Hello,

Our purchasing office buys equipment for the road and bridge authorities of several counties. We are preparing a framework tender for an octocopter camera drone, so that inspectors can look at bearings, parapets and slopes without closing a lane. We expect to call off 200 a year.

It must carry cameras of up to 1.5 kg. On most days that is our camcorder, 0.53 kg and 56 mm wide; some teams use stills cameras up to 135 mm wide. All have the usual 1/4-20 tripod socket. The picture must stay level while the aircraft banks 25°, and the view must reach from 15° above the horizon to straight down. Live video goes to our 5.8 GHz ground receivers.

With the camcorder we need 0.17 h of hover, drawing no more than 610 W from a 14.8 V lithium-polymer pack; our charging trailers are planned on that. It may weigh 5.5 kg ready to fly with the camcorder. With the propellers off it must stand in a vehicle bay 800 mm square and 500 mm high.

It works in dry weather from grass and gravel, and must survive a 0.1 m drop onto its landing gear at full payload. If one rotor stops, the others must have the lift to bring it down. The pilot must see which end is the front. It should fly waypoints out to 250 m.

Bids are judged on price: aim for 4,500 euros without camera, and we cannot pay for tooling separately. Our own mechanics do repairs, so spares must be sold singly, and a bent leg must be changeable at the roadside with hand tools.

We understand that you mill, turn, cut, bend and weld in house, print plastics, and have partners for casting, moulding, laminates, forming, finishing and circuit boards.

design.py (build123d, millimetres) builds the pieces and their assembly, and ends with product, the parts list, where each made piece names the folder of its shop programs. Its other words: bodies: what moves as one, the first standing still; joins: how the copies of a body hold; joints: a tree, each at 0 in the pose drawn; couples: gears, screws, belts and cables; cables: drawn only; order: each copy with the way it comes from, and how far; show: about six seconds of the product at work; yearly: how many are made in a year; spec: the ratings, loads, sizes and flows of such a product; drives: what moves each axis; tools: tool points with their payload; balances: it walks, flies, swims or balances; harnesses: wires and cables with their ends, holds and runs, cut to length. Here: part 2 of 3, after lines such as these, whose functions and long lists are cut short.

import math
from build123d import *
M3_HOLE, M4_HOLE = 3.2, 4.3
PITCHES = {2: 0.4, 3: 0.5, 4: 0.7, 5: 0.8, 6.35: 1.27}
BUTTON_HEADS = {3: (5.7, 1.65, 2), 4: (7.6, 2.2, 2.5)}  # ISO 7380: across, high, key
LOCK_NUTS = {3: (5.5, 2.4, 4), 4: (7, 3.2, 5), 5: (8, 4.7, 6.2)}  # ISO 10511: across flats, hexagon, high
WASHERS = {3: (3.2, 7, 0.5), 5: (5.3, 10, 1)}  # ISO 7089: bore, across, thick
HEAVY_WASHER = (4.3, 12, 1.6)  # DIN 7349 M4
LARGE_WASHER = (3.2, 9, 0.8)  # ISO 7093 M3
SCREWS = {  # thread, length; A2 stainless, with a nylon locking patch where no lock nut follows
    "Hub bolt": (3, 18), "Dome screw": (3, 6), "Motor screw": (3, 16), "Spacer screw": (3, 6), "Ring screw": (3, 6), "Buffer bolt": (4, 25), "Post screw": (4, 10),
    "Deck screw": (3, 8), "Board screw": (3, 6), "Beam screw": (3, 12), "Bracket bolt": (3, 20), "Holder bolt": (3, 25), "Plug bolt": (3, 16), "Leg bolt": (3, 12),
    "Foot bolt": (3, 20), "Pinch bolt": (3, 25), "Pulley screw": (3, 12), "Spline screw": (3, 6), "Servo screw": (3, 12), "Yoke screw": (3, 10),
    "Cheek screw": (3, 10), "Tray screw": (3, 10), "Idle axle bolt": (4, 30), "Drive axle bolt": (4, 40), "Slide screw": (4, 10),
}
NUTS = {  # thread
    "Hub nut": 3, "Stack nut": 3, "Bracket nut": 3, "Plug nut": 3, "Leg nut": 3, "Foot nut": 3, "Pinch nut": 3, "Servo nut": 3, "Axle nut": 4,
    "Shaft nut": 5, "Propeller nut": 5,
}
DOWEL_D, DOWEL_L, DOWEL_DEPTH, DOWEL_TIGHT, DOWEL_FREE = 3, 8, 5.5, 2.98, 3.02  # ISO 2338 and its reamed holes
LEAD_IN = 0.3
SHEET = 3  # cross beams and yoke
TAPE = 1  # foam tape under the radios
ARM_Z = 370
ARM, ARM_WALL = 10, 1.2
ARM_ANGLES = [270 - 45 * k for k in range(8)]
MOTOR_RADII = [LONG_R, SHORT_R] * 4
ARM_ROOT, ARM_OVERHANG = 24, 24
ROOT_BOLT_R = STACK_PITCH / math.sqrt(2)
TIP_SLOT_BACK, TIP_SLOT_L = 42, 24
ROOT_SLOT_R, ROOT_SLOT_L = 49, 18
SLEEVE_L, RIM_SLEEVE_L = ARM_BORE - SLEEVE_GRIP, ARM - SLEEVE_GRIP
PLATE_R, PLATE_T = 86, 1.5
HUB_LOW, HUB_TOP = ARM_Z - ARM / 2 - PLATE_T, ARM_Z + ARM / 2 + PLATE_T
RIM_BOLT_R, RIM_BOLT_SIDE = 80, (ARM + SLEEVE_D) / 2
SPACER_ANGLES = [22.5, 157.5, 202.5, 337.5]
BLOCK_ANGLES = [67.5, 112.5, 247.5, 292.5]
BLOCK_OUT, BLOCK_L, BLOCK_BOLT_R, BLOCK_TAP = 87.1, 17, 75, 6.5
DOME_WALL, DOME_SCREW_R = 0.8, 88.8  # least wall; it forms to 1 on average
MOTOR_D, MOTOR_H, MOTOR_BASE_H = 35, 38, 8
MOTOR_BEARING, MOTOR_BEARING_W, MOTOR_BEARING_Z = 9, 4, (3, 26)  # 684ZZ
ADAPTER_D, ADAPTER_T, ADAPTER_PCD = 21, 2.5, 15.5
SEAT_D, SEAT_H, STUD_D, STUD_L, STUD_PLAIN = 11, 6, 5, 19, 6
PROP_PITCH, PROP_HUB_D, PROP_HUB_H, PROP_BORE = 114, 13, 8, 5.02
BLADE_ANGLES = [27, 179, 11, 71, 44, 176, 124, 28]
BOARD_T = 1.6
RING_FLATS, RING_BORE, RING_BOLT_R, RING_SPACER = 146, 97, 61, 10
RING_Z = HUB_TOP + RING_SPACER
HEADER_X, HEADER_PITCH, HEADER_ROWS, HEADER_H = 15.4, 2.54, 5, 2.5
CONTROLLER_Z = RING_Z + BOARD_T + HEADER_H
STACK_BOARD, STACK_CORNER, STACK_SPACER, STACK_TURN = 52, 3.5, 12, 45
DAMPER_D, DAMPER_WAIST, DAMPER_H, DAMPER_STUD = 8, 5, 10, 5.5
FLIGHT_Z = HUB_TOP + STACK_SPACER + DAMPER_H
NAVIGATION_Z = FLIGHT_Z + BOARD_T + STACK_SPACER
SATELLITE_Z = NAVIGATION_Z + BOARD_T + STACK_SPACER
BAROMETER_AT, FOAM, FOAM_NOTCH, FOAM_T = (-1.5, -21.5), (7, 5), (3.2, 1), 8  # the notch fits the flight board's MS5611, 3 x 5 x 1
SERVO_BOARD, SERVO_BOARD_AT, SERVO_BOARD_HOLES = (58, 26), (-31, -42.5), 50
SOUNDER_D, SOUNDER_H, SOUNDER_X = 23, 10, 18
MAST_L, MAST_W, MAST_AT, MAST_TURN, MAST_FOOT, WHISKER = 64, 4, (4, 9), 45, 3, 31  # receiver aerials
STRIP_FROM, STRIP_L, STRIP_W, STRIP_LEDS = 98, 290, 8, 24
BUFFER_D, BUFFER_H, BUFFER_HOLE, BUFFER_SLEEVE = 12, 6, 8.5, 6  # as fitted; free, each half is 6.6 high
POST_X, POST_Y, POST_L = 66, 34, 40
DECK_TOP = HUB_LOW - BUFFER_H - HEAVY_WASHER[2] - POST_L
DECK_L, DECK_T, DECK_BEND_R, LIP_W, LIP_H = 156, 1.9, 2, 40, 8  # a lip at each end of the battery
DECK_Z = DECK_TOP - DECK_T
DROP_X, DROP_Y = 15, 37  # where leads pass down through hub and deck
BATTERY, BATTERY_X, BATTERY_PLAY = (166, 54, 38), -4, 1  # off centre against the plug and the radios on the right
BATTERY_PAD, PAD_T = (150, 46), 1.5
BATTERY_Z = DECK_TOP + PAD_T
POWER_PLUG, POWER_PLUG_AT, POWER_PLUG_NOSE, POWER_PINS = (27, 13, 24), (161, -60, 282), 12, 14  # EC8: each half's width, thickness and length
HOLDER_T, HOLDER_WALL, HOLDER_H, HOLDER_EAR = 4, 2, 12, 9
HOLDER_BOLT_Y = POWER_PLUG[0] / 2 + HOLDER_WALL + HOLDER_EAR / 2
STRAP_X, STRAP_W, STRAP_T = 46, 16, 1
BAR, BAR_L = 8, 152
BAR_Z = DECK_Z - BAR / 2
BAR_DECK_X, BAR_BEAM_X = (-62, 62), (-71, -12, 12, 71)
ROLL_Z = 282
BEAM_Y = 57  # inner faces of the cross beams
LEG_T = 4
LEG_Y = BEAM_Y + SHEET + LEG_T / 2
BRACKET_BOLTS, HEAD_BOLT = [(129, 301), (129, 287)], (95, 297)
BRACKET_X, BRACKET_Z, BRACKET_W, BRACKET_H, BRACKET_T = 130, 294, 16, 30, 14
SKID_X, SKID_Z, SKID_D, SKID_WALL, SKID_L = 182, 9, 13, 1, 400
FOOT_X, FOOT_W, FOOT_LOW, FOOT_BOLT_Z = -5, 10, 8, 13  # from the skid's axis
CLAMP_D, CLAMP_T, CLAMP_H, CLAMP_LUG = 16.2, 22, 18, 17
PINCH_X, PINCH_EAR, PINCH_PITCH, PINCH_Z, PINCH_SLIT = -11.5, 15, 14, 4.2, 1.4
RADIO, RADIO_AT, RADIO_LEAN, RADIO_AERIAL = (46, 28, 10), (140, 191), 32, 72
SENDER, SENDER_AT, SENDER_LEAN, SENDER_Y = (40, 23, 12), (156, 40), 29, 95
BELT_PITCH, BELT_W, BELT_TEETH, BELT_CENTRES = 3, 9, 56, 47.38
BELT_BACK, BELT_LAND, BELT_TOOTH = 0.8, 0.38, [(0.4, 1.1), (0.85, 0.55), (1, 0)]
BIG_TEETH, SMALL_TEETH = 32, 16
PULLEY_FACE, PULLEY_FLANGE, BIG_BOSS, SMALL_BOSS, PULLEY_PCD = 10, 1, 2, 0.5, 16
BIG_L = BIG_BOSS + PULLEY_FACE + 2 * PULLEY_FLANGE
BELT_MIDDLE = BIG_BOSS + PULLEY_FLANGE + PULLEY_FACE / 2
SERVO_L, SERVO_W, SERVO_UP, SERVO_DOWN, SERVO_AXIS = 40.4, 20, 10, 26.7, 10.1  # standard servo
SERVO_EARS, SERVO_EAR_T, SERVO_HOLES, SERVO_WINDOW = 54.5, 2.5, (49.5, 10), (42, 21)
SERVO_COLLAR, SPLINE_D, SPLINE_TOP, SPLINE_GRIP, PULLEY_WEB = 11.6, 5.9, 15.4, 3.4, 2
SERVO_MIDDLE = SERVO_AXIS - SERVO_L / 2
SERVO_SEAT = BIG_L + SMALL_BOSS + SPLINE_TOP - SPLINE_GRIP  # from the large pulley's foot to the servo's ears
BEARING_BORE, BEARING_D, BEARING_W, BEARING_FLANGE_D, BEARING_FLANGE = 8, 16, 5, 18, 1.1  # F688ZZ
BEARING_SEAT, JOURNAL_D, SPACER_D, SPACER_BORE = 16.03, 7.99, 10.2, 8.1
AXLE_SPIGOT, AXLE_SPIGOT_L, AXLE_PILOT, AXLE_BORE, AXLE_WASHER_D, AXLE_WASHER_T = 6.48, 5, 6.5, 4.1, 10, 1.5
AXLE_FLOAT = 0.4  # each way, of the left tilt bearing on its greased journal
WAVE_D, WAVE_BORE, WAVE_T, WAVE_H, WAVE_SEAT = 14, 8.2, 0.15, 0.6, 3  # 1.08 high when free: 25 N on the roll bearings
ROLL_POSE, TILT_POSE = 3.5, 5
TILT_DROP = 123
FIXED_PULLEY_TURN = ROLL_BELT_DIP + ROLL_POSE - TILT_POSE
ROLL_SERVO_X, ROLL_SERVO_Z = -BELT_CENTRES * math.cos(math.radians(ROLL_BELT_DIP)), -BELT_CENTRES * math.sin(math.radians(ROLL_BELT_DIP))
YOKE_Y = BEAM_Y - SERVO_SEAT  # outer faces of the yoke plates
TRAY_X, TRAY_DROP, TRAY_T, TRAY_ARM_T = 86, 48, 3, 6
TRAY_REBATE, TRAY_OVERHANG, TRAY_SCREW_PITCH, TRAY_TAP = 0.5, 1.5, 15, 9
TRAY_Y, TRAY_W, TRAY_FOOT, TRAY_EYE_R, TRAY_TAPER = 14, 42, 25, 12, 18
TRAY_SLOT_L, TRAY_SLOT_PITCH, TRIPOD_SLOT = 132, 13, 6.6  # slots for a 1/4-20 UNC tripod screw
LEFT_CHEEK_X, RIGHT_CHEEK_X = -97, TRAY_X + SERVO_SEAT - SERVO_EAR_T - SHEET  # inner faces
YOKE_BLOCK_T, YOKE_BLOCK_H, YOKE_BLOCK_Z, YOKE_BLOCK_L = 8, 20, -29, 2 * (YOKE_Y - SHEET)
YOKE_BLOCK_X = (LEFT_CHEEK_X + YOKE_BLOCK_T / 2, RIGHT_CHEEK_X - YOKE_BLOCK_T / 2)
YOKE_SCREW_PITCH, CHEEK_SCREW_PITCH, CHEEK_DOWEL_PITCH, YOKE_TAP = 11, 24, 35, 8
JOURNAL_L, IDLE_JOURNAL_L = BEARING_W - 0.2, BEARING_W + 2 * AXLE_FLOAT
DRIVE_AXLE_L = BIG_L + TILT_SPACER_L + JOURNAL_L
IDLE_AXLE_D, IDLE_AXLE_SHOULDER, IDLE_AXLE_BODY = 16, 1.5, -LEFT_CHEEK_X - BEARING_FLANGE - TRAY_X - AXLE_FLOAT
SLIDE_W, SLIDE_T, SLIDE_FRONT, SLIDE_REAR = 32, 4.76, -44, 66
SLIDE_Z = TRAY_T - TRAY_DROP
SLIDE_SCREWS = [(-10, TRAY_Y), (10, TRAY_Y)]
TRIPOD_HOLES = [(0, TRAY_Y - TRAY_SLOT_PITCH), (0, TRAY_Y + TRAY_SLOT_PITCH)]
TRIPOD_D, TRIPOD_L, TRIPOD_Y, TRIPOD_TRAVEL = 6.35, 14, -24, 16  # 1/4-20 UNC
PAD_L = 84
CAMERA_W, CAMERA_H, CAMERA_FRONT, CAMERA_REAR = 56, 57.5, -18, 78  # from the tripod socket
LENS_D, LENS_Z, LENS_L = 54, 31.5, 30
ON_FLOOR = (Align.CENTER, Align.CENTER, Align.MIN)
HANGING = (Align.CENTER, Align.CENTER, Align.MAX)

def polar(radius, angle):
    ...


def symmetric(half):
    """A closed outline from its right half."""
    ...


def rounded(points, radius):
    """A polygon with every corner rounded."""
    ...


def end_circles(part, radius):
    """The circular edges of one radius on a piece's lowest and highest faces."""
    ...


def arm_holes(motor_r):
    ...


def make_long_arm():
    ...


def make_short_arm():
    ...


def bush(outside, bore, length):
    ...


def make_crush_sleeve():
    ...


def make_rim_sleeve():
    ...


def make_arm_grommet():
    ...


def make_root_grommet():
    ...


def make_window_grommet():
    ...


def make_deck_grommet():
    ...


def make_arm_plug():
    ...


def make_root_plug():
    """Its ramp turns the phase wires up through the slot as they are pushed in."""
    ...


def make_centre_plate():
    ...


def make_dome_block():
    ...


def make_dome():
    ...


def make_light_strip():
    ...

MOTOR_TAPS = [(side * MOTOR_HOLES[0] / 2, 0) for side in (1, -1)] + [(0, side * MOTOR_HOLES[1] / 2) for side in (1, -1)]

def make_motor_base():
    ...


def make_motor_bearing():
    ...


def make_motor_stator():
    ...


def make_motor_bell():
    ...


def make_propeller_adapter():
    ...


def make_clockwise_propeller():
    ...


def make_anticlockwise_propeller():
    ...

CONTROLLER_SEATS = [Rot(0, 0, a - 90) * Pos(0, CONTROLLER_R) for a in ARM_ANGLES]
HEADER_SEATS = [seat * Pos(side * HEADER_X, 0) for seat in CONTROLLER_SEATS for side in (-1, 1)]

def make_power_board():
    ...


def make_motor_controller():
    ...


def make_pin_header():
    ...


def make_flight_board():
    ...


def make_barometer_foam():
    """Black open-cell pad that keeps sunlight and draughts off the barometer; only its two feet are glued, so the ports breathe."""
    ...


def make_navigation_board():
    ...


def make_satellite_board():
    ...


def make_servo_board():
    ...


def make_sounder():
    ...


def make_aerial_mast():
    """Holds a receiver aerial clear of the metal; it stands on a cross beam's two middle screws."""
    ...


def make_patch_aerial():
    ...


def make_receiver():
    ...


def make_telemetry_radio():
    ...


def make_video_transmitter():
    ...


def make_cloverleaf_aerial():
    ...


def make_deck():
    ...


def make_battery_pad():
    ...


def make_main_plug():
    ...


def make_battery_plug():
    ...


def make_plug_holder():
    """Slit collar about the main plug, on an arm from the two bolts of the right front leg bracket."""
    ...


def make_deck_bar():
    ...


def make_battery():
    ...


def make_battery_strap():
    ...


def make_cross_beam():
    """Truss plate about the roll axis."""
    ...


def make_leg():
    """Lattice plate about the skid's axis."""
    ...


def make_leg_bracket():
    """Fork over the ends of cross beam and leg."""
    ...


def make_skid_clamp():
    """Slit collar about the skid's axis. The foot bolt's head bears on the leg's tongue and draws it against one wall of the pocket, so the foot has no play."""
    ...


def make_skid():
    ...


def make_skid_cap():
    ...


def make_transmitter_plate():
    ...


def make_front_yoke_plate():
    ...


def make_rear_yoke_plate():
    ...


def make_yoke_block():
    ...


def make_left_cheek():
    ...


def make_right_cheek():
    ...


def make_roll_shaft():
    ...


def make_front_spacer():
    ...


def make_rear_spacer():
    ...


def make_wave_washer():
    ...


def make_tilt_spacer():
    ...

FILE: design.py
def axle(steps):
    """Hollow stub axle of (diameter, height) steps; its spigot sits in the tray arm's bore."""
    with BuildPart() as stub:
        for across, high in steps:
            Cylinder(across / 2, high, align=ON_FLOOR)
        Cylinder(AXLE_SPIGOT / 2, AXLE_SPIGOT_L, align=HANGING)
        chamfer(end_circles(stub.part, JOURNAL_D / 2) + end_circles(stub.part, AXLE_SPIGOT / 2), LEAD_IN)
        Hole(AXLE_BORE / 2)
    return stub.part


def make_drive_axle():
    return axle([(JOURNAL_D, DRIVE_AXLE_L)])


def make_idle_axle():
    return axle([(IDLE_AXLE_D, IDLE_AXLE_BODY - IDLE_AXLE_SHOULDER), (SPACER_D, IDLE_AXLE_BODY), (JOURNAL_D, IDLE_AXLE_BODY + IDLE_JOURNAL_L)])


def make_axle_washer():
    """Thick washer at both ends of an axle bolt: it covers the face of a bearing's inner ring, or the tray arm's bore."""
    return bush(AXLE_WASHER_D, AXLE_BORE, AXLE_WASHER_T)


def make_bearing_outer_ring():
    """The flange lies under z = 0, against the plate."""
    with BuildPart() as ring:
        Cylinder(BEARING_FLANGE_D / 2, BEARING_FLANGE, align=HANGING)
        Cylinder(BEARING_D / 2, BEARING_W - BEARING_FLANGE, align=ON_FLOOR)
        chamfer(ring.edges().sort_by(Axis.Z)[-1], 0.3)
        with Locations((0, 0, -BEARING_FLANGE), (0, 0, BEARING_W - BEARING_FLANGE)):  # shields
            Cylinder(BEARING_D / 2 - 1.2, 0.6, mode=Mode.SUBTRACT)
        Hole(SPACER_D / 2 + 0.15)
    return ring.part


def make_bearing_inner_ring():
    with BuildPart() as ring:
        with Locations((0, 0, -BEARING_FLANGE)):
            Cylinder(SPACER_D / 2 + 0.1, BEARING_W, align=ON_FLOOR)
        Hole(BEARING_BORE / 2)
        chamfer(end_circles(ring.part, BEARING_BORE / 2), 0.25)
    return ring.part


def make_tray_arm():
    """Hanger about the tilt axis, tapped in its sole."""
    sole = SLIDE_Z - TRAY_REBATE
    knee, front, rear = sole + TRAY_TAP, TRAY_Y - TRAY_FOOT / 2, TRAY_Y + TRAY_FOOT / 2
    lean = math.degrees(math.atan2(TRAY_Y, -knee))
    with BuildPart() as hanger:
        with BuildSketch() as outline:
            with BuildLine():
                sides = Polyline(polar(TRAY_EYE_R, lean + 180), (front, knee), (front, sole), (rear, sole), (rear, knee), polar(TRAY_EYE_R, lean))
                ThreePointArc(sides @ 1, (0, TRAY_EYE_R), sides @ 0)
            make_face()
            fillet(outline.vertices().group_by(Axis.Y)[1], 10)
        extrude(amount=TRAY_ARM_T)
        Hole(AXLE_PILOT / 2)
        with PolarLocations(PULLEY_PCD / 2, 4):
            Hole(M3_HOLE / 2)
        with Locations(*[Pos(TRAY_Y + side * TRAY_SCREW_PITCH / 2, sole, TRAY_ARM_T / 2) * Rot(90, 0, 0) for side in (1, -1)]):
            Hole(1.5, TRAY_TAP)
    return hanger.part


def tray_floor():
    """The slotted floor without its rebates."""
    edge = [(TRAY_X - TRAY_TAPER, TRAY_W / 2), (TRAY_X - TRAY_ARM_T - 1, TRAY_FOOT / 2 + 1), (TRAY_X + TRAY_OVERHANG, TRAY_FOOT / 2 + 1)]
    outline = rounded(symmetric([*[(x, -y) for x, y in edge], *reversed(edge)]), 1.5)
    with BuildPart(mode=Mode.PRIVATE) as floor:
        with BuildSketch():
            with Locations((0, TRAY_Y)):
                add(outline)
                with GridLocations(0, TRAY_SLOT_PITCH, 1, 3):
                    SlotOverall(TRAY_SLOT_L, TRIPOD_SLOT, mode=Mode.SUBTRACT)
                with GridLocations(2 * TRAY_X - TRAY_ARM_T, TRAY_SCREW_PITCH, 2, 2):
                    Circle(M3_HOLE / 2, mode=Mode.SUBTRACT)
        extrude(amount=TRAY_T)
    return floor.part


def make_tray():
    """The rebates set the arms parallel and at their distance. The floor yields at 400 N in its middle."""
    floor = tray_floor()
    with BuildPart() as tray:
        add(floor)
        with Locations(*[(side * TRAY_X, TRAY_Y, TRAY_T) for side in (1, -1)]):
            Box(2 * TRAY_ARM_T, TRAY_W, TRAY_REBATE, align=HANGING, mode=Mode.SUBTRACT)
    return tray.part


def make_camera_slide():
    with BuildPart() as slide:
        with BuildSketch():
            with Locations((0, (SLIDE_FRONT + SLIDE_REAR) / 2)):
                RectangleRounded(SLIDE_W, SLIDE_REAR - SLIDE_FRONT, 4)
            with Locations((0, TRIPOD_Y)):
                SlotCenterToCenter(TRIPOD_TRAVEL, TRIPOD_SLOT, rotation=90, mode=Mode.SUBTRACT)
            with Locations((0, SLIDE_REAR - 12)):  # finger loop
                RectangleRounded(SLIDE_W - 7, 17, 2, mode=Mode.SUBTRACT)
        extrude(amount=SLIDE_T)
        with Locations(*TRIPOD_HOLES):
            Hole(TRIPOD_SLOT / 2)
        with Locations(*SLIDE_SCREWS):
            Hole(2)
    return slide.part


def make_camera_pad():
    with BuildPart() as pad:
        with BuildSketch():
            with Locations((0, SLIDE_FRONT + 1 + PAD_L / 2)):
                RectangleRounded(SLIDE_W - 2, PAD_L, 3)
            with Locations((0, TRIPOD_Y)):
                SlotCenterToCenter(TRIPOD_TRAVEL, TRIPOD_SLOT + 1, rotation=90, mode=Mode.SUBTRACT)
            with Locations(*TRIPOD_HOLES):
                Circle((TRIPOD_SLOT + 1) / 2, mode=Mode.SUBTRACT)
            with Locations(*SLIDE_SCREWS):  # room for the screws' tips
                Circle(3, mode=Mode.SUBTRACT)
        extrude(amount=PAD_T)
    return pad.part


def make_tripod_screw():
    with BuildPart() as screw:
        with BuildSketch():
            Circle(8)
            with PolarLocations(8.4, 12):
                Circle(1, mode=Mode.SUBTRACT)
        extrude(amount=4)
        Cylinder(TRIPOD_D / 2, TRIPOD_L, align=HANGING)
    return screw.part


def make_camera():
    """Camcorder about its tripod socket."""
    front = Plane.XZ.offset(-CAMERA_FRONT)
    with BuildPart() as camera:
        with BuildSketch(front) as section:
            Rectangle(CAMERA_W, CAMERA_H, align=(Align.CENTER, Align.MIN))
            fillet(section.vertices().group_by(Axis.Y)[-1], 18)
            fillet(section.vertices().group_by(Axis.Y)[0], 6)
        extrude(amount=CAMERA_FRONT - CAMERA_REAR)
        fillet(camera.edges().group_by(Axis.Y)[0] + camera.edges().group_by(Axis.Y)[-1], 3)
        with BuildSketch(Plane((0, CAMERA_FRONT, LENS_Z), (1, 0, 0), (0, 0, -1))):  # barrel, focus ring and hood
            rim = LENS_D / 2
            Polygon((0, 0), (rim - 5, 0), (rim - 5, 4), (rim - 3, 4), (rim - 3, 10), (rim - 4, 10), (rim - 4, 12), (rim, 16), (rim, LENS_L), (rim - 2, LENS_L),
                    (rim - 7, LENS_L - 4), (rim - 7, LENS_L - 4.7), (rim - 6, LENS_L - 5), (rim - 6, LENS_L - 6), (0, LENS_L - 6), align=None)
        revolve(axis=Axis((0, 0, LENS_Z), (0, 1, 0)))
        with BuildSketch(Plane.XZ.offset(-CAMERA_REAR)):  # its battery
            with Locations((0, 27)):
                RectangleRounded(34, 44, 5)
        extrude(amount=-12)
        with BuildSketch(Plane.YZ.offset(CAMERA_W / 2)):  # folded screen
            with Locations((30, 24)):
                RectangleRounded(74, 33, 4)
        extrude(amount=2.5)
        with BuildSketch(Plane.XY.offset(16)):  # hand strap
            with Locations((-CAMERA_W / 2, 38)):
                SlotOverall(70, 22, rotation=90)
                SlotOverall(65, 17, rotation=90, mode=Mode.SUBTRACT)
        extrude(amount=20)
        with Locations((-4, 58, CAMERA_H)):  # zoom lever
            Box(8, 14, 4)
        Cylinder(TRIPOD_D / 2, 6.5, align=ON_FLOOR, mode=Mode.SUBTRACT)
    return camera.part


def make_camera_lens():
    with BuildPart() as glass:
        with BuildSketch(Plane.XZ):
            with BuildLine():
                Polyline((0, 4), (0, 0), (LENS_D / 2 - 6, 0), (LENS_D / 2 - 6, 1))
                TangentArc((0, 4), (LENS_D / 2 - 6, 1), tangent=(1, 0))
            make_face()
        revolve(axis=Axis.Z)
    return glass.part


def make_servo_case():
    with BuildPart() as servo:
        with BuildSketch(Plane.XY.offset(-SERVO_DOWN)):
            with Locations((SERVO_MIDDLE, 0)):
                RectangleRounded(SERVO_L, SERVO_W, 1)
        extrude(amount=SERVO_DOWN + SERVO_UP)
        with BuildSketch(Plane.XY.offset(5), Plane.XY.offset(-17.5)):  # seams of lid and floor
            with Locations((SERVO_MIDDLE, 0)):
                Rectangle(SERVO_L + 1, SERVO_W + 1)
                RectangleRounded(SERVO_L - 0.5, SERVO_W - 0.5, 1, mode=Mode.SUBTRACT)
        extrude(amount=0.25, mode=Mode.SUBTRACT)
        with BuildSketch():
            with Locations((SERVO_MIDDLE, 0)):
                RectangleRounded(SERVO_EARS, SERVO_W, 1.6)
                with GridLocations(*SERVO_HOLES, 2, 2):
                    Circle(2.2, mode=Mode.SUBTRACT)
        extrude(amount=SERVO_EAR_T)
        with BuildSketch():
            Circle(6.5)
            with Locations((-8, 0)):
                Circle(5)
        extrude(amount=SERVO_COLLAR)
        with Locations((0, 0, SERVO_COLLAR)):
            Hole(SPLINE_D / 2 + 0.05, 2)
    return servo.part


def spline(grow):
    """The 25-tooth servo spline."""
    with BuildSketch(mode=Mode.PRIVATE) as teeth:
        Polygon(*[polar(SPLINE_D / 2 + grow - 0.3 * (k % 2), 7.2 * k) for k in range(50)], align=None)
    return teeth.sketch


def make_servo_output():
    teeth = spline(0)
    with BuildPart() as output:
        with Locations((0, 0, SERVO_COLLAR)):
            Cylinder(SPLINE_D / 2 + 0.01, 2, align=HANGING)
        extrude(Plane.XY.offset(SERVO_COLLAR) * teeth, amount=SPLINE_TOP - SERVO_COLLAR)
        with Locations((0, 0, SPLINE_TOP)):
            Hole(1.5, 5)
    return output.part


def pitch_radius(teeth):
    return teeth * BELT_PITCH / (2 * math.pi)


def pulley(teeth, boss, flanges):
    tip = pitch_radius(teeth) - BELT_LAND
    with BuildPart(mode=Mode.PRIVATE) as wheel:
        with BuildSketch(Plane.XY.offset(boss + PULLEY_FLANGE)):
            Circle(tip)
            with PolarLocations(tip, teeth):
                SlotOverall(2.6, 2, mode=Mode.SUBTRACT)
        extrude(amount=PULLEY_FACE)
        with Locations(*[(0, 0, boss + k * (PULLEY_FLANGE + PULLEY_FACE)) for k in range(flanges)]):
            Cylinder(tip + 2, PULLEY_FLANGE, align=ON_FLOOR)
        Cylinder(0.75 * tip, boss, align=ON_FLOOR)
    return wheel.part


def make_large_pulley():
    blank = pulley(BIG_TEETH, BIG_BOSS, 2)
    with BuildPart() as wheel:
        add(blank)
        Hole(BEARING_BORE / 2 + 0.01)
        with PolarLocations(PULLEY_PCD / 2, 4):
            Hole(1.5)
    return wheel.part


def make_servo_pulley():
    """Open at its free end, so that the belt slides on."""
    blank, teeth = pulley(SMALL_TEETH, SMALL_BOSS, 1), spline(0.03)
    with BuildPart() as wheel:
        add(blank)
        extrude(teeth, amount=SPLINE_GRIP, mode=Mode.SUBTRACT)
        Hole(M3_HOLE / 2)
        with Locations((0, 0, SPLINE_GRIP + PULLEY_WEB)):
            Cylinder(3.2, PULLEY_FACE, align=ON_FLOOR, mode=Mode.SUBTRACT)
    return wheel.part


BIG_R, SMALL_R = pitch_radius(BIG_TEETH), pitch_radius(SMALL_TEETH)
BELT_SLANT = math.asin((BIG_R - SMALL_R) / BELT_CENTRES)


def on_belt(along, out):
    """The point so far clockwise round the belt from the far side of the large pulley, and so far outside the pitch line."""
    length = BELT_TEETH * BELT_PITCH
    along %= length
    side, along = (1, along) if along < length / 2 else (-1, length - along)
    wrap, run = BIG_R * (math.pi / 2 + BELT_SLANT), BELT_CENTRES * math.cos(BELT_SLANT)
    if along < wrap:
        x, y = polar(BIG_R + out, 180 - math.degrees(along / BIG_R))
    elif along < wrap + run:
        x, y = polar(BIG_R + out, 90 - math.degrees(BELT_SLANT))
        x, y = x + (along - wrap) * math.cos(BELT_SLANT), y - (along - wrap) * math.sin(BELT_SLANT)
    else:
        x, y = polar(SMALL_R + out, math.degrees((length / 2 - along) / SMALL_R))
        x += BELT_CENTRES
    return x, side * y


def make_belt():
    tooth = [(-along, depth) for along, depth in reversed(BELT_TOOTH)] + BELT_TOOTH
    first = -BIG_R * math.radians(TILT_POSE)
    (x0, y0), (x1, y1) = [polar(r + BELT_BACK, 90 - math.degrees(BELT_SLANT)) for r in (BIG_R, SMALL_R)]
    with BuildPart() as belt:
        with BuildSketch():
            with BuildLine():
                large = ThreePointArc((x0, y0), (-BIG_R - BELT_BACK, 0), (x0, -y0))
                small = ThreePointArc((BELT_CENTRES + x1, -y1), (BELT_CENTRES + SMALL_R + BELT_BACK, 0), (BELT_CENTRES + x1, y1))
                Line(large @ 1, small @ 0)
                Line(small @ 1, large @ 0)
            make_face()
            inside = [on_belt(first + k * BELT_PITCH + along, -BELT_LAND - depth) for k in range(BELT_TEETH) for along, depth in tooth]
            Polygon(*reversed(inside), align=None, mode=Mode.SUBTRACT)
        extrude(amount=BELT_W)
    return belt.part


# ---------------------------------------------------------------- fasteners


def make_button_screw(d, length):
    across, high, key = BUTTON_HEADS[d]
    with BuildPart() as screw:
        with BuildSketch(Plane.XZ):
            with BuildLine():
                rest = Polyline((0.22 * across, high), (0, high), (0, -length), (0.38 * d, -length), (d / 2, 0.12 * d - length), (d / 2, 0), (across / 2, 0), (across / 2, 0.15 * high))
                RadiusArc(rest @ 0, rest @ 1, 0.6 * across)
            make_face()
        revolve(axis=Axis.Z)
        with BuildSketch(Plane.XY.offset(high)):
            RegularPolygon(key / 2, 6, major_radius=False)
        extrude(amount=-0.65 * high, mode=Mode.SUBTRACT)
    return screw.part


def make_adapter_screw():
    """ISO 4762 M2 x 6."""
    with BuildPart() as screw:
        Cylinder(1.9, 2, align=ON_FLOOR)
        Cylinder(1, 6, align=HANGING)
        with BuildSketch(Plane.XY.offset(2)):
            RegularPolygon(0.75, 6, major_radius=False)
        extrude(amount=-1.1, mode=Mode.SUBTRACT)
    return screw.part


def hexagon(d, flats, length):
    """A nut or spacer, threaded through."""
    with BuildPart(mode=Mode.PRIVATE) as nut:
        with BuildSketch():
            RegularPolygon(flats / 2, 6, major_radius=False)
            Circle(d / 2, mode=Mode.SUBTRACT)
        extrude(amount=length)
    return nut.part


def make_lock_nut(d):
    flats, body, high = LOCK_NUTS[d]
    blank = hexagon(d, flats, body)
    with BuildPart() as nut:
        add(blank)
        with Locations((0, 0, body)):
            Cone(0.47 * flats, 0.4 * flats, high - body, align=ON_FLOOR)
        Hole(d / 2)
    return nut.part


def make_washer(bore, across, thick):
    with BuildPart() as washer:
        Cylinder(across / 2, thick, align=ON_FLOOR)
        Hole(bore / 2)
    return washer.part


def make_stack_spacer():
    """Male-female M3 spacer, stud up."""
    blank = hexagon(3, 5.5, STACK_SPACER)
    with BuildPart() as spacer:
        add(blank)
        with Locations((0, 0, STACK_SPACER)):
            Cylinder(1.5, 12)
    return spacer.part


def make_stack_damper():
    """Waisted gel body with a stud at each end."""
    rim, cap = DAMPER_D / 2, 1
    with BuildPart() as mount:
        with BuildSketch(Plane.XZ):
            with BuildLine():
                ends = Polyline((rim, cap), (rim, 0), (0, 0), (0, DAMPER_H), (rim, DAMPER_H), (rim, DAMPER_H - cap))
                ThreePointArc(ends @ 1, (DAMPER_WAIST / 2, DAMPER_H / 2), ends @ 0)
            make_face()
        revolve(axis=Axis.Z)
        with Locations((0, 0, DAMPER_H / 2)):
            Cylinder(1.5, DAMPER_H + 2 * DAMPER_STUD)
    return mount.part


def make_deck_buffer():
    """Half of a through-bolted isolator. One lies on each side of the lower plate, so flight and landing only press the rubber."""
    with BuildPart() as half:
        Cylinder(BUFFER_D / 2, BUFFER_H, align=ON_FLOOR)
        Cylinder(BUFFER_HOLE / 2, PLATE_T / 2, align=HANGING)
        Hole(BUFFER_SLEEVE / 2)
    return half.part


def make_dowel():
    with BuildPart() as pin:
        Cylinder(DOWEL_D / 2, DOWEL_L, align=ON_FLOOR)
        chamfer(pin.edges().filter_by(GeomType.CIRCLE), LEAD_IN)
    return pin.part


# ---------------------------------------------------------------- where the copies stand


def facing(origin, z_dir, x_dir=None):
    return Plane(origin, x_dir, z_dir).location


def upright(x, y, z):
    """A plate drawn in x and z, with its underside at y and its thickness toward the front."""
    return Pos(x, y, z) * Rot(90, 0, 0)


def fore_aft(x, y, z, way):
    """A fastener whose head or nut faces +y (way 1) or -y (way -1)."""
    return facing((x, y, z), (0, way, 0), (1, 0, 0))


def sideways(x, y, z, way=1):
    """A plate drawn in y and z, or a fastener, facing +x (way 1) or -x (way -1)."""
    return facing((x, y, z), (way, 0, 0), (0, 1, 0))


FLIP = Rot(180, 0, 0)
SIDES = (Rot(0, 0, 0), Rot(0, 0, 180))
ENDS = (-1, 1)
ARMS = [Pos(0, 0, ARM_Z) * Rot(0, 0, a) for a in ARM_ANGLES]
BLOCKS = [Pos(0, 0, ARM_Z) * Rot(0, 0, a) for a in BLOCK_ANGLES]
MOTORS = [place * Pos(r, 0, ARM / 2) for place, r in zip(ARMS, MOTOR_RADII)]
ROTORS = [Pos(motor.position) * Rot(0, 0, a) for motor, a in zip(MOTORS, BLADE_ANGLES)]
SEATS = [rotor * Pos(0, 0, MOTOR_H + SEAT_H) for rotor in ROTORS]
ROOTS = [place * Pos(ROOT_BOLT_R, 0) for place in ARMS]
RIMS = [place * Pos(RIM_BOLT_R, e * RIM_BOLT_SIDE) for place in ARMS for e in ENDS]
NUTTED = [*ROOTS[1::2], *RIMS, *[place * Pos(BLOCK_BOLT_R, 0) for place in BLOCKS]]
COLUMNS = [Pos(*polar(ROOT_BOLT_R, a)) for a in ARM_ANGLES[::2]]
RING_POSTS = [Pos(*polar(RING_BOLT_R, a)) for a in SPACER_ANGLES]
POSTS = [Pos(i * POST_X, j * POST_Y) for i in ENDS for j in ENDS]
STACK = Rot(0, 0, STACK_TURN)
BRACKET_Y = BEAM_Y + (SHEET + LEG_T) / 2
CLAMPS = [side * upright(SKID_X, e * LEG_Y, SKID_Z) for side in SIDES for e in ENDS] + [upright(SKID_X, SENDER_Y, SKID_Z)]
FOOT_BOLTS = [clamp * Pos(FOOT_X, FOOT_BOLT_Z) for clamp in CLAMPS]
PINCH_BOLTS = [clamp * Pos(PINCH_X, 0, e * PINCH_PITCH / 2) * Rot(-90, 0, 0) for clamp in CLAMPS for e in ENDS]
BRACKET_AXES = [side * fore_aft(x, e * BRACKET_Y, z, e) for side in SIDES for e in ENDS for x, z in BRACKET_BOLTS]
HEAD_AXES = [side * fore_aft(HEAD_BOLT[0], e * BRACKET_Y, HEAD_BOLT[1], e) for side in SIDES for e in ENDS]
BOARD_POSTS = [Pos(*SERVO_BOARD_AT, DECK_TOP) * Pos(e * SERVO_BOARD_HOLES / 2, 0) for e in ENDS]
MASTS = [fore_aft(0, e * (BEAM_Y + SHEET), BAR_Z, e) for e in ENDS]
MAIN_PLUG = Pos(*POWER_PLUG_AT) * Rot(0, 0, 90)
HOLDER = Pos(*POWER_PLUG_AT[:2], BRACKET_Z)
RADIO_PLACE = upright(RADIO_AT[0], -LEG_Y - LEG_T / 2 - TAPE, RADIO_AT[1]) * Rot(0, 0, RADIO_LEAN)
SENDER_PLACE = upright(SENDER_AT[0], SENDER_Y - LEG_T / 2 - TAPE, SENDER_AT[1]) * Rot(0, 0, SENDER_LEAN)

YOKE = Pos(0, 0, ROLL_Z) * Rot(0, -ROLL_POSE, 0)
TILT_AXIS = YOKE * Pos(0, 0, -TILT_DROP)
TRAY = TILT_AXIS * Rot(TILT_POSE, 0, 0)
CAMERA = TRAY * Pos(0, TRIPOD_Y, SLIDE_Z + SLIDE_T + PAD_T)
# Each drive's frame stands on its large pulley's foot, with x toward the servo: roll first, then tilt.
DRIVES = [YOKE * facing((0, -BEAM_Y, 0), (0, 1, 0), (ROLL_SERVO_X, 0, ROLL_SERVO_Z)), TILT_AXIS * facing((TRAY_X, 0, 0), (1, 0, 0), (0, 0, 1))]
LARGE_PULLEYS = [fore_aft(0, -BEAM_Y, ROLL_Z, 1) * Rot(0, 0, -FIXED_PULLEY_TURN), TRAY * sideways(TRAY_X, 0, 0)]
SERVOS = [YOKE * upright(ROLL_SERVO_X, -YOKE_Y, ROLL_SERVO_Z), DRIVES[1] * Pos(BELT_CENTRES, 0, SERVO_SEAT) * FLIP]
OUTPUTS = [drive * Pos(BELT_CENTRES, 0, SERVO_SEAT) * Rot(0, 0, TILT_POSE * BIG_TEETH / SMALL_TEETH) * FLIP for drive in DRIVES]
EARS = [Pos(SERVO_MIDDLE + i * SERVO_HOLES[0] / 2, j * SERVO_HOLES[1] / 2) for i in ENDS for j in ENDS]
EAR_SCREWS = [SERVOS[0] * ear * Pos(0, 0, SERVO_EAR_T) for ear in EARS] + [SERVOS[1] * ear * FLIP for ear in EARS]
BEARINGS = [*[YOKE * fore_aft(0, e * YOKE_Y, 0, -e) for e in ENDS], TILT_AXIS * sideways(LEFT_CHEEK_X, 0, 0, -1), TILT_AXIS * sideways(RIGHT_CHEEK_X, 0, 0)]
AXLE_ENDS = [bearing * Pos(0, 0, BEARING_W - BEARING_FLANGE + play) for bearing, play in zip(BEARINGS[2:], (AXLE_FLOAT, 0))]

PLACES = {
    "Centre plate": [Pos(0, 0, HUB_LOW), Pos(0, 0, HUB_TOP - PLATE_T)],
    "Front arm": ARMS[:1],
    "Long arm": ARMS[2::2],
    "Short arm": ARMS[1::2],
    "Crush sleeve": [place * Pos(arm_holes(r)[k], 0, SLEEVE_L / 2) * FLIP for k in range(3) for place, r in zip(ARMS, MOTOR_RADII)],
    "Arm grommet": [place * Pos(r - TIP_SLOT_BACK, 0, -ARM / 2) for place, r in zip(ARMS, MOTOR_RADII)],
    "Arm plug": [place * sideways(r + ARM_OVERHANG, 0, 0) for place, r in zip(ARMS, MOTOR_RADII)],
    "Root plug": [place * facing((ARM_ROOT, 0, 0), (-1, 0, 0), (0, -1, 0)) for place in ARMS],
    "Root grommet": [place * Pos(ROOT_SLOT_R, 0, HUB_TOP - ARM_Z) * FLIP for place in ARMS],
    "Window grommet": [place * Pos(0, 0, HUB_TOP - ARM_Z) * FLIP for place in BLOCKS],
    "Rim sleeve": [place * Pos(0, 0, RIM_SLEEVE_L - ARM / 2) * FLIP for place in RIMS],
    "Dome block": [place * Pos(BLOCK_OUT, 0) for place in BLOCKS],
    "Hub bolt": [place * Pos(0, 0, HUB_LOW - ARM_Z) * FLIP for place in ROOTS[::2] + NUTTED],
    "Hub nut": [place * Pos(0, 0, HUB_TOP - ARM_Z) for place in NUTTED],
    "Dome": [Pos(0, 0, HUB_LOW)],
    "Dome screw": [place * sideways(DOME_SCREW_R, 0, 0) for place in BLOCKS],
    "Light strip": [ARMS[0] * Pos(STRIP_FROM + STRIP_L / 2, 0, -ARM / 2) * FLIP],
    "Motor base": MOTORS,
    "Motor stator": MOTORS,
    "Motor bearing": [motor * Pos(0, 0, z) for z in MOTOR_BEARING_Z for motor in MOTORS],
    "Motor bell": ROTORS,
    "Motor screw": [motor * Pos(x, y, -ARM) * FLIP for motor in MOTORS for x, y in MOTOR_TAPS[:2]],
    "Propeller adapter": [rotor * Pos(0, 0, MOTOR_H) for rotor in ROTORS],
    "Adapter screw": [rotor * Pos(*polar(ADAPTER_PCD / 2, a), MOTOR_H + ADAPTER_T) for rotor in ROTORS for a in (0, 120, 240)],
    "Clockwise propeller": [seat * Pos(0, 0, PROP_HUB_H / 2) for seat in SEATS[::2]],
    "Anticlockwise propeller": [seat * Pos(0, 0, PROP_HUB_H / 2) for seat in SEATS[1::2]],
    "Propeller washer": [seat * Pos(0, 0, PROP_HUB_H) for seat in SEATS],
    "Propeller nut": [seat * Pos(0, 0, PROP_HUB_H + WASHERS[5][2]) for seat in SEATS],
    "Ring spacer": [post * Pos(0, 0, HUB_TOP) for post in RING_POSTS],
    "Spacer screw": [post * Pos(0, 0, HUB_TOP - PLATE_T) * FLIP for post in RING_POSTS],
    "Ring screw": [post * Pos(0, 0, RING_Z + BOARD_T) for post in RING_POSTS],
    "Power board": [Pos(0, 0, RING_Z)],
    "Pin header": [Pos(0, 0, CONTROLLER_Z - HEADER_H / 2) * seat for seat in HEADER_SEATS],
    "Motor controller": [Pos(0, 0, CONTROLLER_Z) * seat for seat in CONTROLLER_SEATS],
    "Receiver": [STACK * Pos(0, 0, HUB_TOP + TAPE)],
    "Stack post": [column * Pos(0, 0, HUB_TOP) for column in COLUMNS],
    "Stack damper": [column * Pos(0, 0, FLIGHT_Z - DAMPER_H) for column in COLUMNS],
    "Flight board": [STACK * Pos(0, 0, FLIGHT_Z)],
    "Barometer foam": [STACK * Pos(*BAROMETER_AT) * upright(0, FOAM_T / 2, FLIGHT_Z + BOARD_T)],
    "Stack spacer": [column * Pos(0, 0, z + BOARD_T) for z in (FLIGHT_Z, NAVIGATION_Z) for column in COLUMNS],
    "Navigation board": [STACK * Pos(0, 0, NAVIGATION_Z)],
    "Satellite board": [STACK * Pos(0, 0, SATELLITE_Z + BOARD_T) * Rot(0, 180, 0)],
    "Patch aerial": [STACK * Pos(0, 0, SATELLITE_Z + BOARD_T)],
    "Stack nut": [column * Pos(0, 0, SATELLITE_Z + BOARD_T) for column in COLUMNS],
    "Deck buffer": [post * side for side in (Pos(0, 0, HUB_LOW) * FLIP, Pos(0, 0, HUB_LOW + PLATE_T)) for post in POSTS],
    "Buffer sleeve": [post * Pos(0, 0, HUB_LOW - BUFFER_H) for post in POSTS],
    "Buffer washer": [post * Pos(0, 0, z) for z in (DECK_TOP + POST_L, HUB_LOW + PLATE_T + BUFFER_H) for post in POSTS],

    "Buffer bolt": [post * Pos(0, 0, HUB_LOW + PLATE_T + BUFFER_H + HEAVY_WASHER[2]) for post in POSTS],
    "Deck post": [post * Pos(0, 0, DECK_TOP) for post in POSTS],
    "Deck": [Pos(0, 0, DECK_Z)],
    "Post screw": [post * Pos(0, 0, DECK_Z) * FLIP for post in POSTS],
    "Deck bar": [Pos(0, e * (BEAM_Y - BAR / 2), BAR_Z) for e in ENDS],
    "Deck screw": [Pos(x, e * (BEAM_Y - BAR / 2), DECK_TOP) for e in ENDS for x in BAR_DECK_X],
    "Deck grommet": [Pos(DROP_X, e * DROP_Y, DECK_TOP) * FLIP for e in ENDS],
    "Board spacer": BOARD_POSTS,
    "Servo board": [Pos(*SERVO_BOARD_AT, DECK_TOP + RING_SPACER)],
    "Board screw": [post * end for end in (Pos(0, 0, -DECK_T) * FLIP, Pos(0, 0, RING_SPACER + BOARD_T)) for post in BOARD_POSTS],
    "Sounder": [Pos(SOUNDER_X, 0, DECK_Z - TAPE) * FLIP],
    "Battery pad": [Pos(0, 0, DECK_TOP)],
    "Battery": [Pos(BATTERY_X, 0, BATTERY_Z)],
    "Battery strap": [Pos(e * STRAP_X, 0, BATTERY_Z) for e in ENDS],
    "Main plug": [MAIN_PLUG],
    "Battery plug": [MAIN_PLUG * FLIP],
    "Plug holder": [HOLDER],
    "Plug bolt": [HOLDER * sideways(HOLDER_EAR / 2, HOLDER_BOLT_Y, 0)],
    "Plug nut": [HOLDER * sideways(-HOLDER_EAR / 2, HOLDER_BOLT_Y, 0, -1)],
    "Cross beam": [upright(0, y, ROLL_Z) for y in (-BEAM_Y, BEAM_Y + SHEET)],
    "Aerial mast": MASTS,
    "Beam screw": [mast * Pos(x, 0, lift) for mast in MASTS for x, lift in zip(BAR_BEAM_X, (0, MAST_FOOT, MAST_FOOT, 0))],
    "Leg": [clamp * Pos(0, 0, -LEG_T / 2) for clamp in CLAMPS[:4]],
    "Leg bracket": [side * upright(BRACKET_X, e * BRACKET_Y, BRACKET_Z) for side in SIDES for e in ENDS],
    "Holder bolt": [axis * Pos(0, 0, BRACKET_T / 2 + HOLDER_T) for axis in BRACKET_AXES[:2]],
    "Bracket bolt": [axis * Pos(0, 0, BRACKET_T / 2) for axis in BRACKET_AXES[2:]],
    "Bracket nut": [axis * FLIP * Pos(0, 0, BRACKET_T / 2) for axis in BRACKET_AXES],
    "Leg bolt": [axis * Pos(0, 0, BRACKET_Y - BEAM_Y) for axis in HEAD_AXES],
    "Leg nut": [axis * FLIP * Pos(0, 0, BRACKET_Y - BEAM_Y) for axis in HEAD_AXES],
    "Skid clamp": CLAMPS,
    "Foot bolt": [axis * Pos(0, 0, LEG_T / 2) for axis in FOOT_BOLTS],
    "Foot washer": [axis * FLIP * Pos(0, 0, CLAMP_T / 2) for axis in FOOT_BOLTS],
    "Foot nut": [axis * FLIP * Pos(0, 0, CLAMP_T / 2 + LARGE_WASHER[2]) for axis in FOOT_BOLTS],
    "Pinch bolt": [axis * Pos(0, 0, CLAMP_H) for axis in PINCH_BOLTS],
    "Pinch nut": [axis * FLIP * Rot(0, 0, 30) for axis in PINCH_BOLTS],
    "Skid": [side * upright(SKID_X, 0, SKID_Z) for side in SIDES],
    "Skid cap": [side * fore_aft(SKID_X, e * SKID_L / 2, SKID_Z, e) for side in SIDES for e in ENDS],
    "Telemetry radio": [RADIO_PLACE],
    "Transmitter plate": [CLAMPS[4] * Pos(0, 0, -LEG_T / 2)],
    "Video transmitter": [SENDER_PLACE],
    "Cloverleaf aerial": [SENDER_PLACE * facing((SENDER[0] / 2, 0, SENDER[2] / 2), (1, 0, 0), (0, 0, 1))],
    "Roll shaft": [upright(0, 0, ROLL_Z)],
    "Shaft nut": [fore_aft(0, e * (BEAM_Y + SHEET), ROLL_Z, e) for e in ENDS],
    "Front spacer": [LARGE_PULLEYS[0] * Pos(0, 0, BIG_L)],
    "Rear spacer": [upright(0, BEAM_Y - WAVE_H, ROLL_Z)],
    "Wave washer": [upright(0, BEAM_Y, ROLL_Z)],
    "Bearing outer ring": BEARINGS,
    "Bearing inner ring": BEARINGS,
    "Large pulley": LARGE_PULLEYS,
    "Pulley screw": [wheel * Pos(*polar(PULLEY_PCD / 2, 90 * k), -t) * FLIP for wheel, t in zip(LARGE_PULLEYS, (SHEET, TRAY_ARM_T)) for k in range(4)],
    "Belt": [drive * Pos(0, 0, BELT_MIDDLE - BELT_W / 2) for drive in DRIVES],
    "Servo case": SERVOS,
    "Servo output": OUTPUTS,
    "Servo pulley": [output * Pos(0, 0, SPLINE_TOP - SPLINE_GRIP) for output in OUTPUTS],
    "Spline screw": [output * Pos(0, 0, SPLINE_TOP + PULLEY_WEB) for output in OUTPUTS],
    "Servo washer": EAR_SCREWS,
    "Servo screw": [screw * Pos(0, 0, WASHERS[3][2]) for screw in EAR_SCREWS],
    "Servo nut": [screw * FLIP * Pos(0, 0, SERVO_EAR_T + SHEET) for screw in EAR_SCREWS],
    "Front yoke plate": [YOKE * upright(0, SHEET - YOKE_Y, 0)],
    "Rear yoke plate": [YOKE * SIDES[1] * upright(0, SHEET - YOKE_Y, 0)],
    "Yoke block": [YOKE * sideways(x, 0, YOKE_BLOCK_Z) for x in YOKE_BLOCK_X],
    "Yoke dowel": [YOKE * place for e, x in zip(ENDS, YOKE_BLOCK_X) for i in ENDS
                   for place in (fore_aft(x, i * (YOKE_Y - DOWEL_L), YOKE_BLOCK_Z, i),
                                 sideways(x + e * (YOKE_BLOCK_T / 2 + SHEET - DOWEL_L), i * CHEEK_DOWEL_PITCH / 2, YOKE_BLOCK_Z, e))],
    "Yoke screw": [YOKE * fore_aft(x, e * YOKE_Y, YOKE_BLOCK_Z + j * YOKE_SCREW_PITCH / 2, e) for e in ENDS for x in YOKE_BLOCK_X for j in ENDS],
    "Left cheek": [TILT_AXIS * sideways(LEFT_CHEEK_X - SHEET, 0, 0)],
    "Right cheek": [TILT_AXIS * SIDES[1] * sideways(-RIGHT_CHEEK_X - SHEET, 0, 0)],
    "Cheek screw": [YOKE * sideways(x + e * SHEET, i * CHEEK_SCREW_PITCH / 2, YOKE_BLOCK_Z + j * YOKE_SCREW_PITCH / 2, e)
                    for e, x in zip(ENDS, (LEFT_CHEEK_X, RIGHT_CHEEK_X)) for i in ENDS for j in ENDS],
    "Tray": [TRAY * Pos(0, 0, -TRAY_DROP)],
    "Tray arm": [TRAY * sideways(x, 0, 0) for x in (-TRAY_X, TRAY_X - TRAY_ARM_T)],
    "Tray screw": [TRAY * Pos(i * (TRAY_X - TRAY_ARM_T / 2), TRAY_Y + j * TRAY_SCREW_PITCH / 2, -TRAY_DROP) * FLIP for i in ENDS for j in ENDS],
    "Idle axle": [TRAY * sideways(-TRAY_X, 0, 0, -1)],
    "Drive axle": LARGE_PULLEYS[1:],
    "Tilt spacer": [LARGE_PULLEYS[1] * Pos(0, 0, BIG_L)],
    "Idle axle bolt": [TRAY * sideways(TRAY_ARM_T + AXLE_WASHER_T - TRAY_X, 0, 0)],
    "Drive axle bolt": [TRAY * sideways(TRAY_X - TRAY_ARM_T - AXLE_WASHER_T, 0, 0, -1)],
    "Axle washer": AXLE_ENDS + [TRAY * sideways(e * (TRAY_X - TRAY_ARM_T), 0, 0, -e) for e in ENDS],
    "Axle nut": [end * Pos(0, 0, AXLE_WASHER_T) for end in AXLE_ENDS],
    "Camera slide": [TRAY * Pos(0, 0, SLIDE_Z)],
    "Slide washer": [TRAY * Pos(x, y, -TRAY_DROP) * FLIP for x, y in SLIDE_SCREWS],
    "Slide screw": [TRAY * Pos(x, y, -TRAY_DROP - HEAVY_WASHER[2]) * FLIP for x, y in SLIDE_SCREWS],
    "Camera pad": [TRAY * Pos(0, 0, SLIDE_Z + SLIDE_T)],
    "Tripod spacer": [TRAY * Pos(0, TRIPOD_Y, SLIDE_Z) * FLIP],
    "Tripod screw": [TRAY * Pos(0, TRIPOD_Y, -TRAY_DROP) * FLIP],
    "Camera": [CAMERA],
    "Camera lens": [CAMERA * upright(0, CAMERA_FRONT - LENS_L + 6, LENS_Z)],
}


def placed(name, piece):
    return [place * piece for place in PLACES[name]]


if __name__ == "__main__":
    assembly = Compound(children=[
        *placed("Centre plate", make_centre_plate()),  # Centre plate
        *placed("Front arm", make_long_arm()),  # Front arm
        *placed("Long arm", make_long_arm()),  # Long arm
        *placed("Short arm", make_short_arm()),  # Short arm
        *placed("Crush sleeve", make_crush_sleeve()),  # Crush sleeve
        *placed("Arm grommet", make_arm_grommet()),  # Arm grommet
        *placed("Arm plug", make_arm_plug()),  # Arm plug
        *placed("Root plug", make_root_plug()),  # Root plug
        *placed("Root grommet", make_root_grommet()),  # Root grommet
        *placed("Window grommet", make_window_grommet()),  # Window grommet
        *placed("Rim sleeve", make_rim_sleeve()),  # Rim sleeve
        *placed("Dome block", make_dome_block()),  # Dome block
        *placed("Hub bolt", make_button_screw(*SCREWS["Hub bolt"])),  # Hub bolt
        *placed("Hub nut", make_lock_nut(NUTS["Hub nut"])),  # Hub nut
        *placed("Dome", make_dome()),  # Dome
        *placed("Dome screw", make_button_screw(*SCREWS["Dome screw"])),  # Dome screw
        *placed("Light strip", make_light_strip()),  # Light strip
        *placed("Motor base", make_motor_base()),  # Motor base
        *placed("Motor stator", make_motor_stator()),  # Motor stator
        *placed("Motor bearing", make_motor_bearing()),  # Motor bearing
        *placed("Motor bell", make_motor_bell()),  # Motor bell
        *placed("Motor screw", make_button_screw(*SCREWS["Motor screw"])),  # Motor screw
        *placed("Propeller adapter", make_propeller_adapter()),  # Propeller adapter
        *placed("Adapter screw", make_adapter_screw()),  # Adapter screw
        *placed("Clockwise propeller", make_clockwise_propeller()),  # Clockwise propeller
        *placed("Anticlockwise propeller", make_anticlockwise_propeller()),  # Anticlockwise propeller
        *placed("Propeller washer", make_washer(*WASHERS[5])),  # Propeller washer
        *placed("Propeller nut", make_lock_nut(NUTS["Propeller nut"])),  # Propeller nut
        *placed("Ring spacer", hexagon(3, 5.5, RING_SPACER)),  # Ring spacer
        *placed("Spacer screw", make_button_screw(*SCREWS["Spacer screw"])),  # Spacer screw
        *placed("Ring screw", make_button_screw(*SCREWS["Ring screw"])),  # Ring screw
        *placed("Power board", make_power_board()),  # Power board
        *placed("Pin header", make_pin_header()),  # Pin header
        *placed("Motor controller", make_motor_controller()),  # Motor controller
        *placed("Receiver", make_receiver()),  # Receiver
        *placed("Stack post", hexagon(3, 5.5, STACK_SPACER)),  # Stack post
        *placed("Stack damper", make_stack_damper()),  # Stack damper
        *placed("Flight board", make_flight_board()),  # Flight board
        *placed("Barometer foam", make_barometer_foam()),  # Barometer foam
        *placed("Stack spacer", make_stack_spacer()),  # Stack spacer
        *placed("Navigation board", make_navigation_board()),  # Navigation board
        *placed("Satellite board", make_satellite_board()),  # Satellite board
        *placed("Patch aerial", make_patch_aerial()),  # Patch aerial
        *placed("Stack nut", make_lock_nut(NUTS["Stack nut"])),  # Stack nut
        *placed("Deck buffer", make_deck_buffer()),  # Deck buffer
        *placed("Buffer sleeve", make_washer(AXLE_BORE, BUFFER_SLEEVE, 2 * BUFFER_H + PLATE_T)),  # Buffer sleeve
        *placed("Buffer washer", make_washer(*HEAVY_WASHER)),  # Buffer washer
        *placed("Buffer bolt", make_button_screw(*SCREWS["Buffer bolt"])),  # Buffer bolt
        *placed("Deck post", hexagon(4, 7, POST_L)),  # Deck post
        *placed("Deck", make_deck()),  # Deck
        *placed("Post screw", make_button_screw(*SCREWS["Post screw"])),  # Post screw
        *placed("Deck bar", make_deck_bar()),  # Deck bar
        *placed("Deck screw", make_button_screw(*SCREWS["Deck screw"])),  # Deck screw
        *placed("Deck grommet", make_deck_grommet()),  # Deck grommet
        *placed("Board spacer", hexagon(3, 5.5, RING_SPACER)),  # Board spacer
        *placed("Servo board", make_servo_board()),  # Servo board
        *placed("Board screw", make_button_screw(*SCREWS["Board screw"])),  # Board screw
        *placed("Sounder", make_sounder()),  # Sounder
        *placed("Battery pad", make_battery_pad()),  # Battery pad
        *placed("Battery", make_battery()),  # Battery
        *placed("Battery strap", make_battery_strap()),  # Battery strap
        *placed("Main plug", make_main_plug()),  # Main plug
        *placed("Battery plug", make_battery_plug()),  # Battery plug
        *placed("Plug holder", make_plug_holder()),  # Plug holder
        *placed("Plug bolt", make_button_screw(*SCREWS["Plug bolt"])),  # Plug bolt
        *placed("Plug nut", make_lock_nut(NUTS["Plug nut"])),  # Plug nut
        *placed("Cross beam", make_cross_beam()),  # Cross beam
        *placed("Aerial mast", make_aerial_mast()),  # Aerial mast
        *placed("Beam screw", make_button_screw(*SCREWS["Beam screw"])),  # Beam screw
        *placed("Leg", make_leg()),  # Leg
        *placed("Leg bracket", make_leg_bracket()),  # Leg bracket
        *placed("Holder bolt", make_button_screw(*SCREWS["Holder bolt"])),  # Holder bolt
        *placed("Bracket bolt", make_button_screw(*SCREWS["Bracket bolt"])),  # Bracket bolt
        *placed("Bracket nut", make_lock_nut(NUTS["Bracket nut"])),  # Bracket nut
        *placed("Leg bolt", make_button_screw(*SCREWS["Leg bolt"])),  # Leg bolt
        *placed("Leg nut", make_lock_nut(NUTS["Leg nut"])),  # Leg nut
        *placed("Skid clamp", make_skid_clamp()),  # Skid clamp
        *placed("Foot bolt", make_button_screw(*SCREWS["Foot bolt"])),  # Foot bolt
        *placed("Foot washer", make_washer(*LARGE_WASHER)),  # Foot washer
        *placed("Foot nut", make_lock_nut(NUTS["Foot nut"])),  # Foot nut
        *placed("Pinch bolt", make_button_screw(*SCREWS["Pinch bolt"])),  # Pinch bolt
        *placed("Pinch nut", make_lock_nut(NUTS["Pinch nut"])),  # Pinch nut
        *placed("Skid", make_skid()),  # Skid
        *placed("Skid cap", make_skid_cap()),  # Skid cap
        *placed("Telemetry radio", make_telemetry_radio()),  # Telemetry radio
        *placed("Transmitter plate", make_transmitter_plate()),  # Transmitter plate
        *placed("Video transmitter", make_video_transmitter()),  # Video transmitter
        *placed("Cloverleaf aerial", make_cloverleaf_aerial()),  # Cloverleaf aerial
        *placed("Roll shaft", make_roll_shaft()),  # Roll shaft
        *placed("Shaft nut", make_lock_nut(NUTS["Shaft nut"])),  # Shaft nut
        *placed("Front spacer", make_front_spacer()),  # Front spacer
        *placed("Rear spacer", make_rear_spacer()),  # Rear spacer
        *placed("Wave washer", make_wave_washer()),  # Wave washer
        *placed("Bearing outer ring", make_bearing_outer_ring()),  # Bearing outer ring
        *placed("Bearing inner ring", make_bearing_inner_ring()),  # Bearing inner ring
        *placed("Large pulley", make_large_pulley()),  # Large pulley
        *placed("Pulley screw", make_button_screw(*SCREWS["Pulley screw"])),  # Pulley screw
        *placed("Belt", make_belt()),  # Belt
        *placed("Servo case", make_servo_case()),  # Servo case
        *placed("Servo output", make_servo_output()),  # Servo output
        *placed("Servo pulley", make_servo_pulley()),  # Servo pulley
        *placed("Spline screw", make_button_screw(*SCREWS["Spline screw"])),  # Spline screw
        *placed("Servo washer", make_washer(*WASHERS[3])),  # Servo washer
        *placed("Servo screw", make_button_screw(*SCREWS["Servo screw"])),  # Servo screw
        *placed("Servo nut", make_lock_nut(NUTS["Servo nut"])),  # Servo nut
        *placed("Front yoke plate", make_front_yoke_plate()),  # Front yoke plate
        *placed("Rear yoke plate", make_rear_yoke_plate()),  # Rear yoke plate
        *placed("Yoke block", make_yoke_block()),  # Yoke block
        *placed("Yoke dowel", make_dowel()),  # Yoke dowel
        *placed("Yoke screw", make_button_screw(*SCREWS["Yoke screw"])),  # Yoke screw
        *placed("Left cheek", make_left_cheek()),  # Left cheek
        *placed("Right cheek", make_right_cheek()),  # Right cheek
        *placed("Cheek screw", make_button_screw(*SCREWS["Cheek screw"])),  # Cheek screw
        *placed("Tray", make_tray()),  # Tray
        *placed("Tray arm", make_tray_arm()),  # Tray arm
        *placed("Tray screw", make_button_screw(*SCREWS["Tray screw"])),  # Tray screw
        *placed("Idle axle", make_idle_axle()),  # Idle axle
        *placed("Drive axle", make_drive_axle()),  # Drive axle
        *placed("Tilt spacer", make_tilt_spacer()),  # Tilt spacer
        *placed("Idle axle bolt", make_button_screw(*SCREWS["Idle axle bolt"])),  # Idle axle bolt
        *placed("Drive axle bolt", make_button_screw(*SCREWS["Drive axle bolt"])),  # Drive axle bolt
        *placed("Axle washer", make_axle_washer()),  # Axle washer
        *placed("Axle nut", make_lock_nut(NUTS["Axle nut"])),  # Axle nut
        *placed("Camera slide", make_camera_slide()),  # Camera slide
        *placed("Slide washer", make_washer(*HEAVY_WASHER)),  # Slide washer
        *placed("Slide screw", make_button_screw(*SCREWS["Slide screw"])),  # Slide screw
        *placed("Camera pad", make_camera_pad()),  # Camera pad
        *placed("Tripod spacer", make_washer(TRIPOD_SLOT, 14, TRAY_T)),  # Tripod spacer
        *placed("Tripod screw", make_tripod_screw()),  # Tripod screw
        *placed("Camera", make_camera()),  # Camera
        *placed("Camera lens", make_camera_lens()),  # Camera lens
    ])


# ---------------------------------------------------------------- the product

UP, DOWN, FRONT, REAR, LEFT, RIGHT = [0, 0, 1], [0, 0, -1], [0, -1, 0], [0, 1, 0], [-1, 0, 0], [1, 0, 0]


def point(frame, x=0, y=0, z=0):
    return [round(v, 3) for v in (frame * Pos(x, y, z)).position]


def way(frame, direction):
    return [round(v, 6) for v in (frame * Pos(*direction)).position - frame.position]


def copies(name, numbers=None):
    return [f"{name}-{k}" for k in numbers or range(1, len(PLACES[name]) + 1)]


def made(folder, material, finish, **more):
    return {"folder": folder, "material": material, "finish": finish, **more}


def bought(name, material, finish, grams, *threads, **more):
    return {"bought": name, "material": material, "finish": finish, "grams": grams, **({"threads": list(threads)} if threads else {}), **more}


def thread(male, d, start, end):
    return {"male": male, "d": d, "pitch": PITCHES[d], "from": list(start), "to": list(end)}


def tapped(d, z0, z1, x=0, y=0):
    return thread(False, d, (x, y, z0), (x, y, z1))


def stud(d, z0, z1):
    return thread(True, d, (0, 0, z0), (0, 0, z1))


def put(names, direction, travel=40):
    return {"put": names, "from": direction, "travel": travel}


def fit(name, numbers=None, direction=UP, travel=25):
    """Steps that bring copies in along one of their own axes; those that come the same way share a step."""
    steps = {}
    for k in numbers or range(1, len(PLACES[name]) + 1):
        steps.setdefault(tuple(way(PLACES[name][k - 1], direction)), []).append(f"{name}-{k}")
    return [put(names, list(axis), travel) for axis, names in steps.items()]


def arm_steps(k):
    """An arm is plugged as it lies on its side, fitted with its motor and wired on the bench."""
    return [{"group": f"tip plug {k}", "steps": [{"put": [f"Arm plug-{k}"]}, put(copies("Crush sleeve", (k + 8, k + 16)), UP, 12)]},
            {"group": f"root plug {k}", "steps": [{"put": [f"Root plug-{k}"]}, put([f"Crush sleeve-{k}"], UP, 12)]},
            {"group": f"arm {k}", "steps": [{"put": [ARM_COPIES[k - 1]]}, *fit("Arm grommet", [k], DOWN),
                                            put([f"@tip plug {k}"], way(ARMS[k - 1], RIGHT), 50), put([f"@root plug {k}"], way(ARMS[k - 1], LEFT), 30),
                                            put([f"Motor base-{k}", f"Motor stator-{k}", *copies("Motor bearing", (k, k + 8)), f"Motor bell-{k}"], UP),
                                            *fit("Motor screw", (2 * k - 1, 2 * k))]}]


def bearing_step(k):
    return put([f"Bearing outer ring-{k}", f"Bearing inner ring-{k}"], way(BEARINGS[k - 1], DOWN), 15)


def belt_step(k):
    return {"put": [f"Belt-{k}"], "in_place": "wound"}  # the endless belt is hung over its large pulley


def servo_steps(k, direction):
    """The ears' holes leave 0.7 each way, by which the belt is tensioned before the screws are drawn tight."""
    ears = range(4 * k - 3, 4 * k + 1)
    return [put([f"Servo case-{k}", f"Servo output-{k}"], direction), *fit("Servo washer", ears), *fit("Servo screw", ears), *fit("Servo nut", ears),
            *fit("Servo pulley", [k]), *fit("Spline screw", [k])]


LAMINATE = "phenolic laminate"
STIFF_PLATE = "aluminium 7075-T6"  # every routed plate that bears load is sized for this alloy
ALUMINIUM, BLACK = "aluminium 6061-T6", "black anodised"
MOTOR = "brushless outrunner motor 3538, 770 KV, 14.8 V, 20 A (30 A for 10 s), 350 W"
SERVO = "hobby servo standard 60 g, digital, 270 deg, 6 V, 3.2 N m, programmable, with its current limit set to 2 A"
ISOLATOR = "two-piece silicone isolator bush 12 x 13.5 with sleeve for M4, 30 N/mm"
PLUG_PAIR = "EC8 battery plug pair, keyed, 8 mm gold contacts, 170 A"
FLANGED_BEARING = "flanged ball bearing F688ZZ 8 x 16 x 5"
CAMCORDER = "HD camcorder with wide-angle lens and its own battery"
TRANSMITTER = "5.8 GHz video transmitter with cloverleaf aerial, 7 to 24 V 3 W"
ARM_COPIES = [name for pair in zip(["Front arm-1", *copies("Long arm")], copies("Short arm")) for name in pair]
PROPELLERS = [name for pair in zip(copies("Clockwise propeller"), copies("Anticlockwise propeller")) for name in pair]
EIGHT = range(1, 9)
SPINS = {f"rotor {k}": (-1) ** k for k in EIGHT}  # outer rotors clockwise from above, inner ones anticlockwise
YOKE_LEFT, YOKE_RIGHT = way(YOKE, LEFT), way(YOKE, RIGHT)

PIECES = {
    "Centre plate": made("centre_plate", STIFF_PLATE, BLACK),
    "Front arm": made("long_arm", ALUMINIUM, "dark red anodised"),
    "Long arm": made("long_arm", ALUMINIUM, BLACK),
    "Short arm": made("short_arm", ALUMINIUM, BLACK),
    "Crush sleeve": made("crush_sleeve", ALUMINIUM, "aluminium"),
    "Arm grommet": made("arm_grommet", "PA12", "black plastic"),
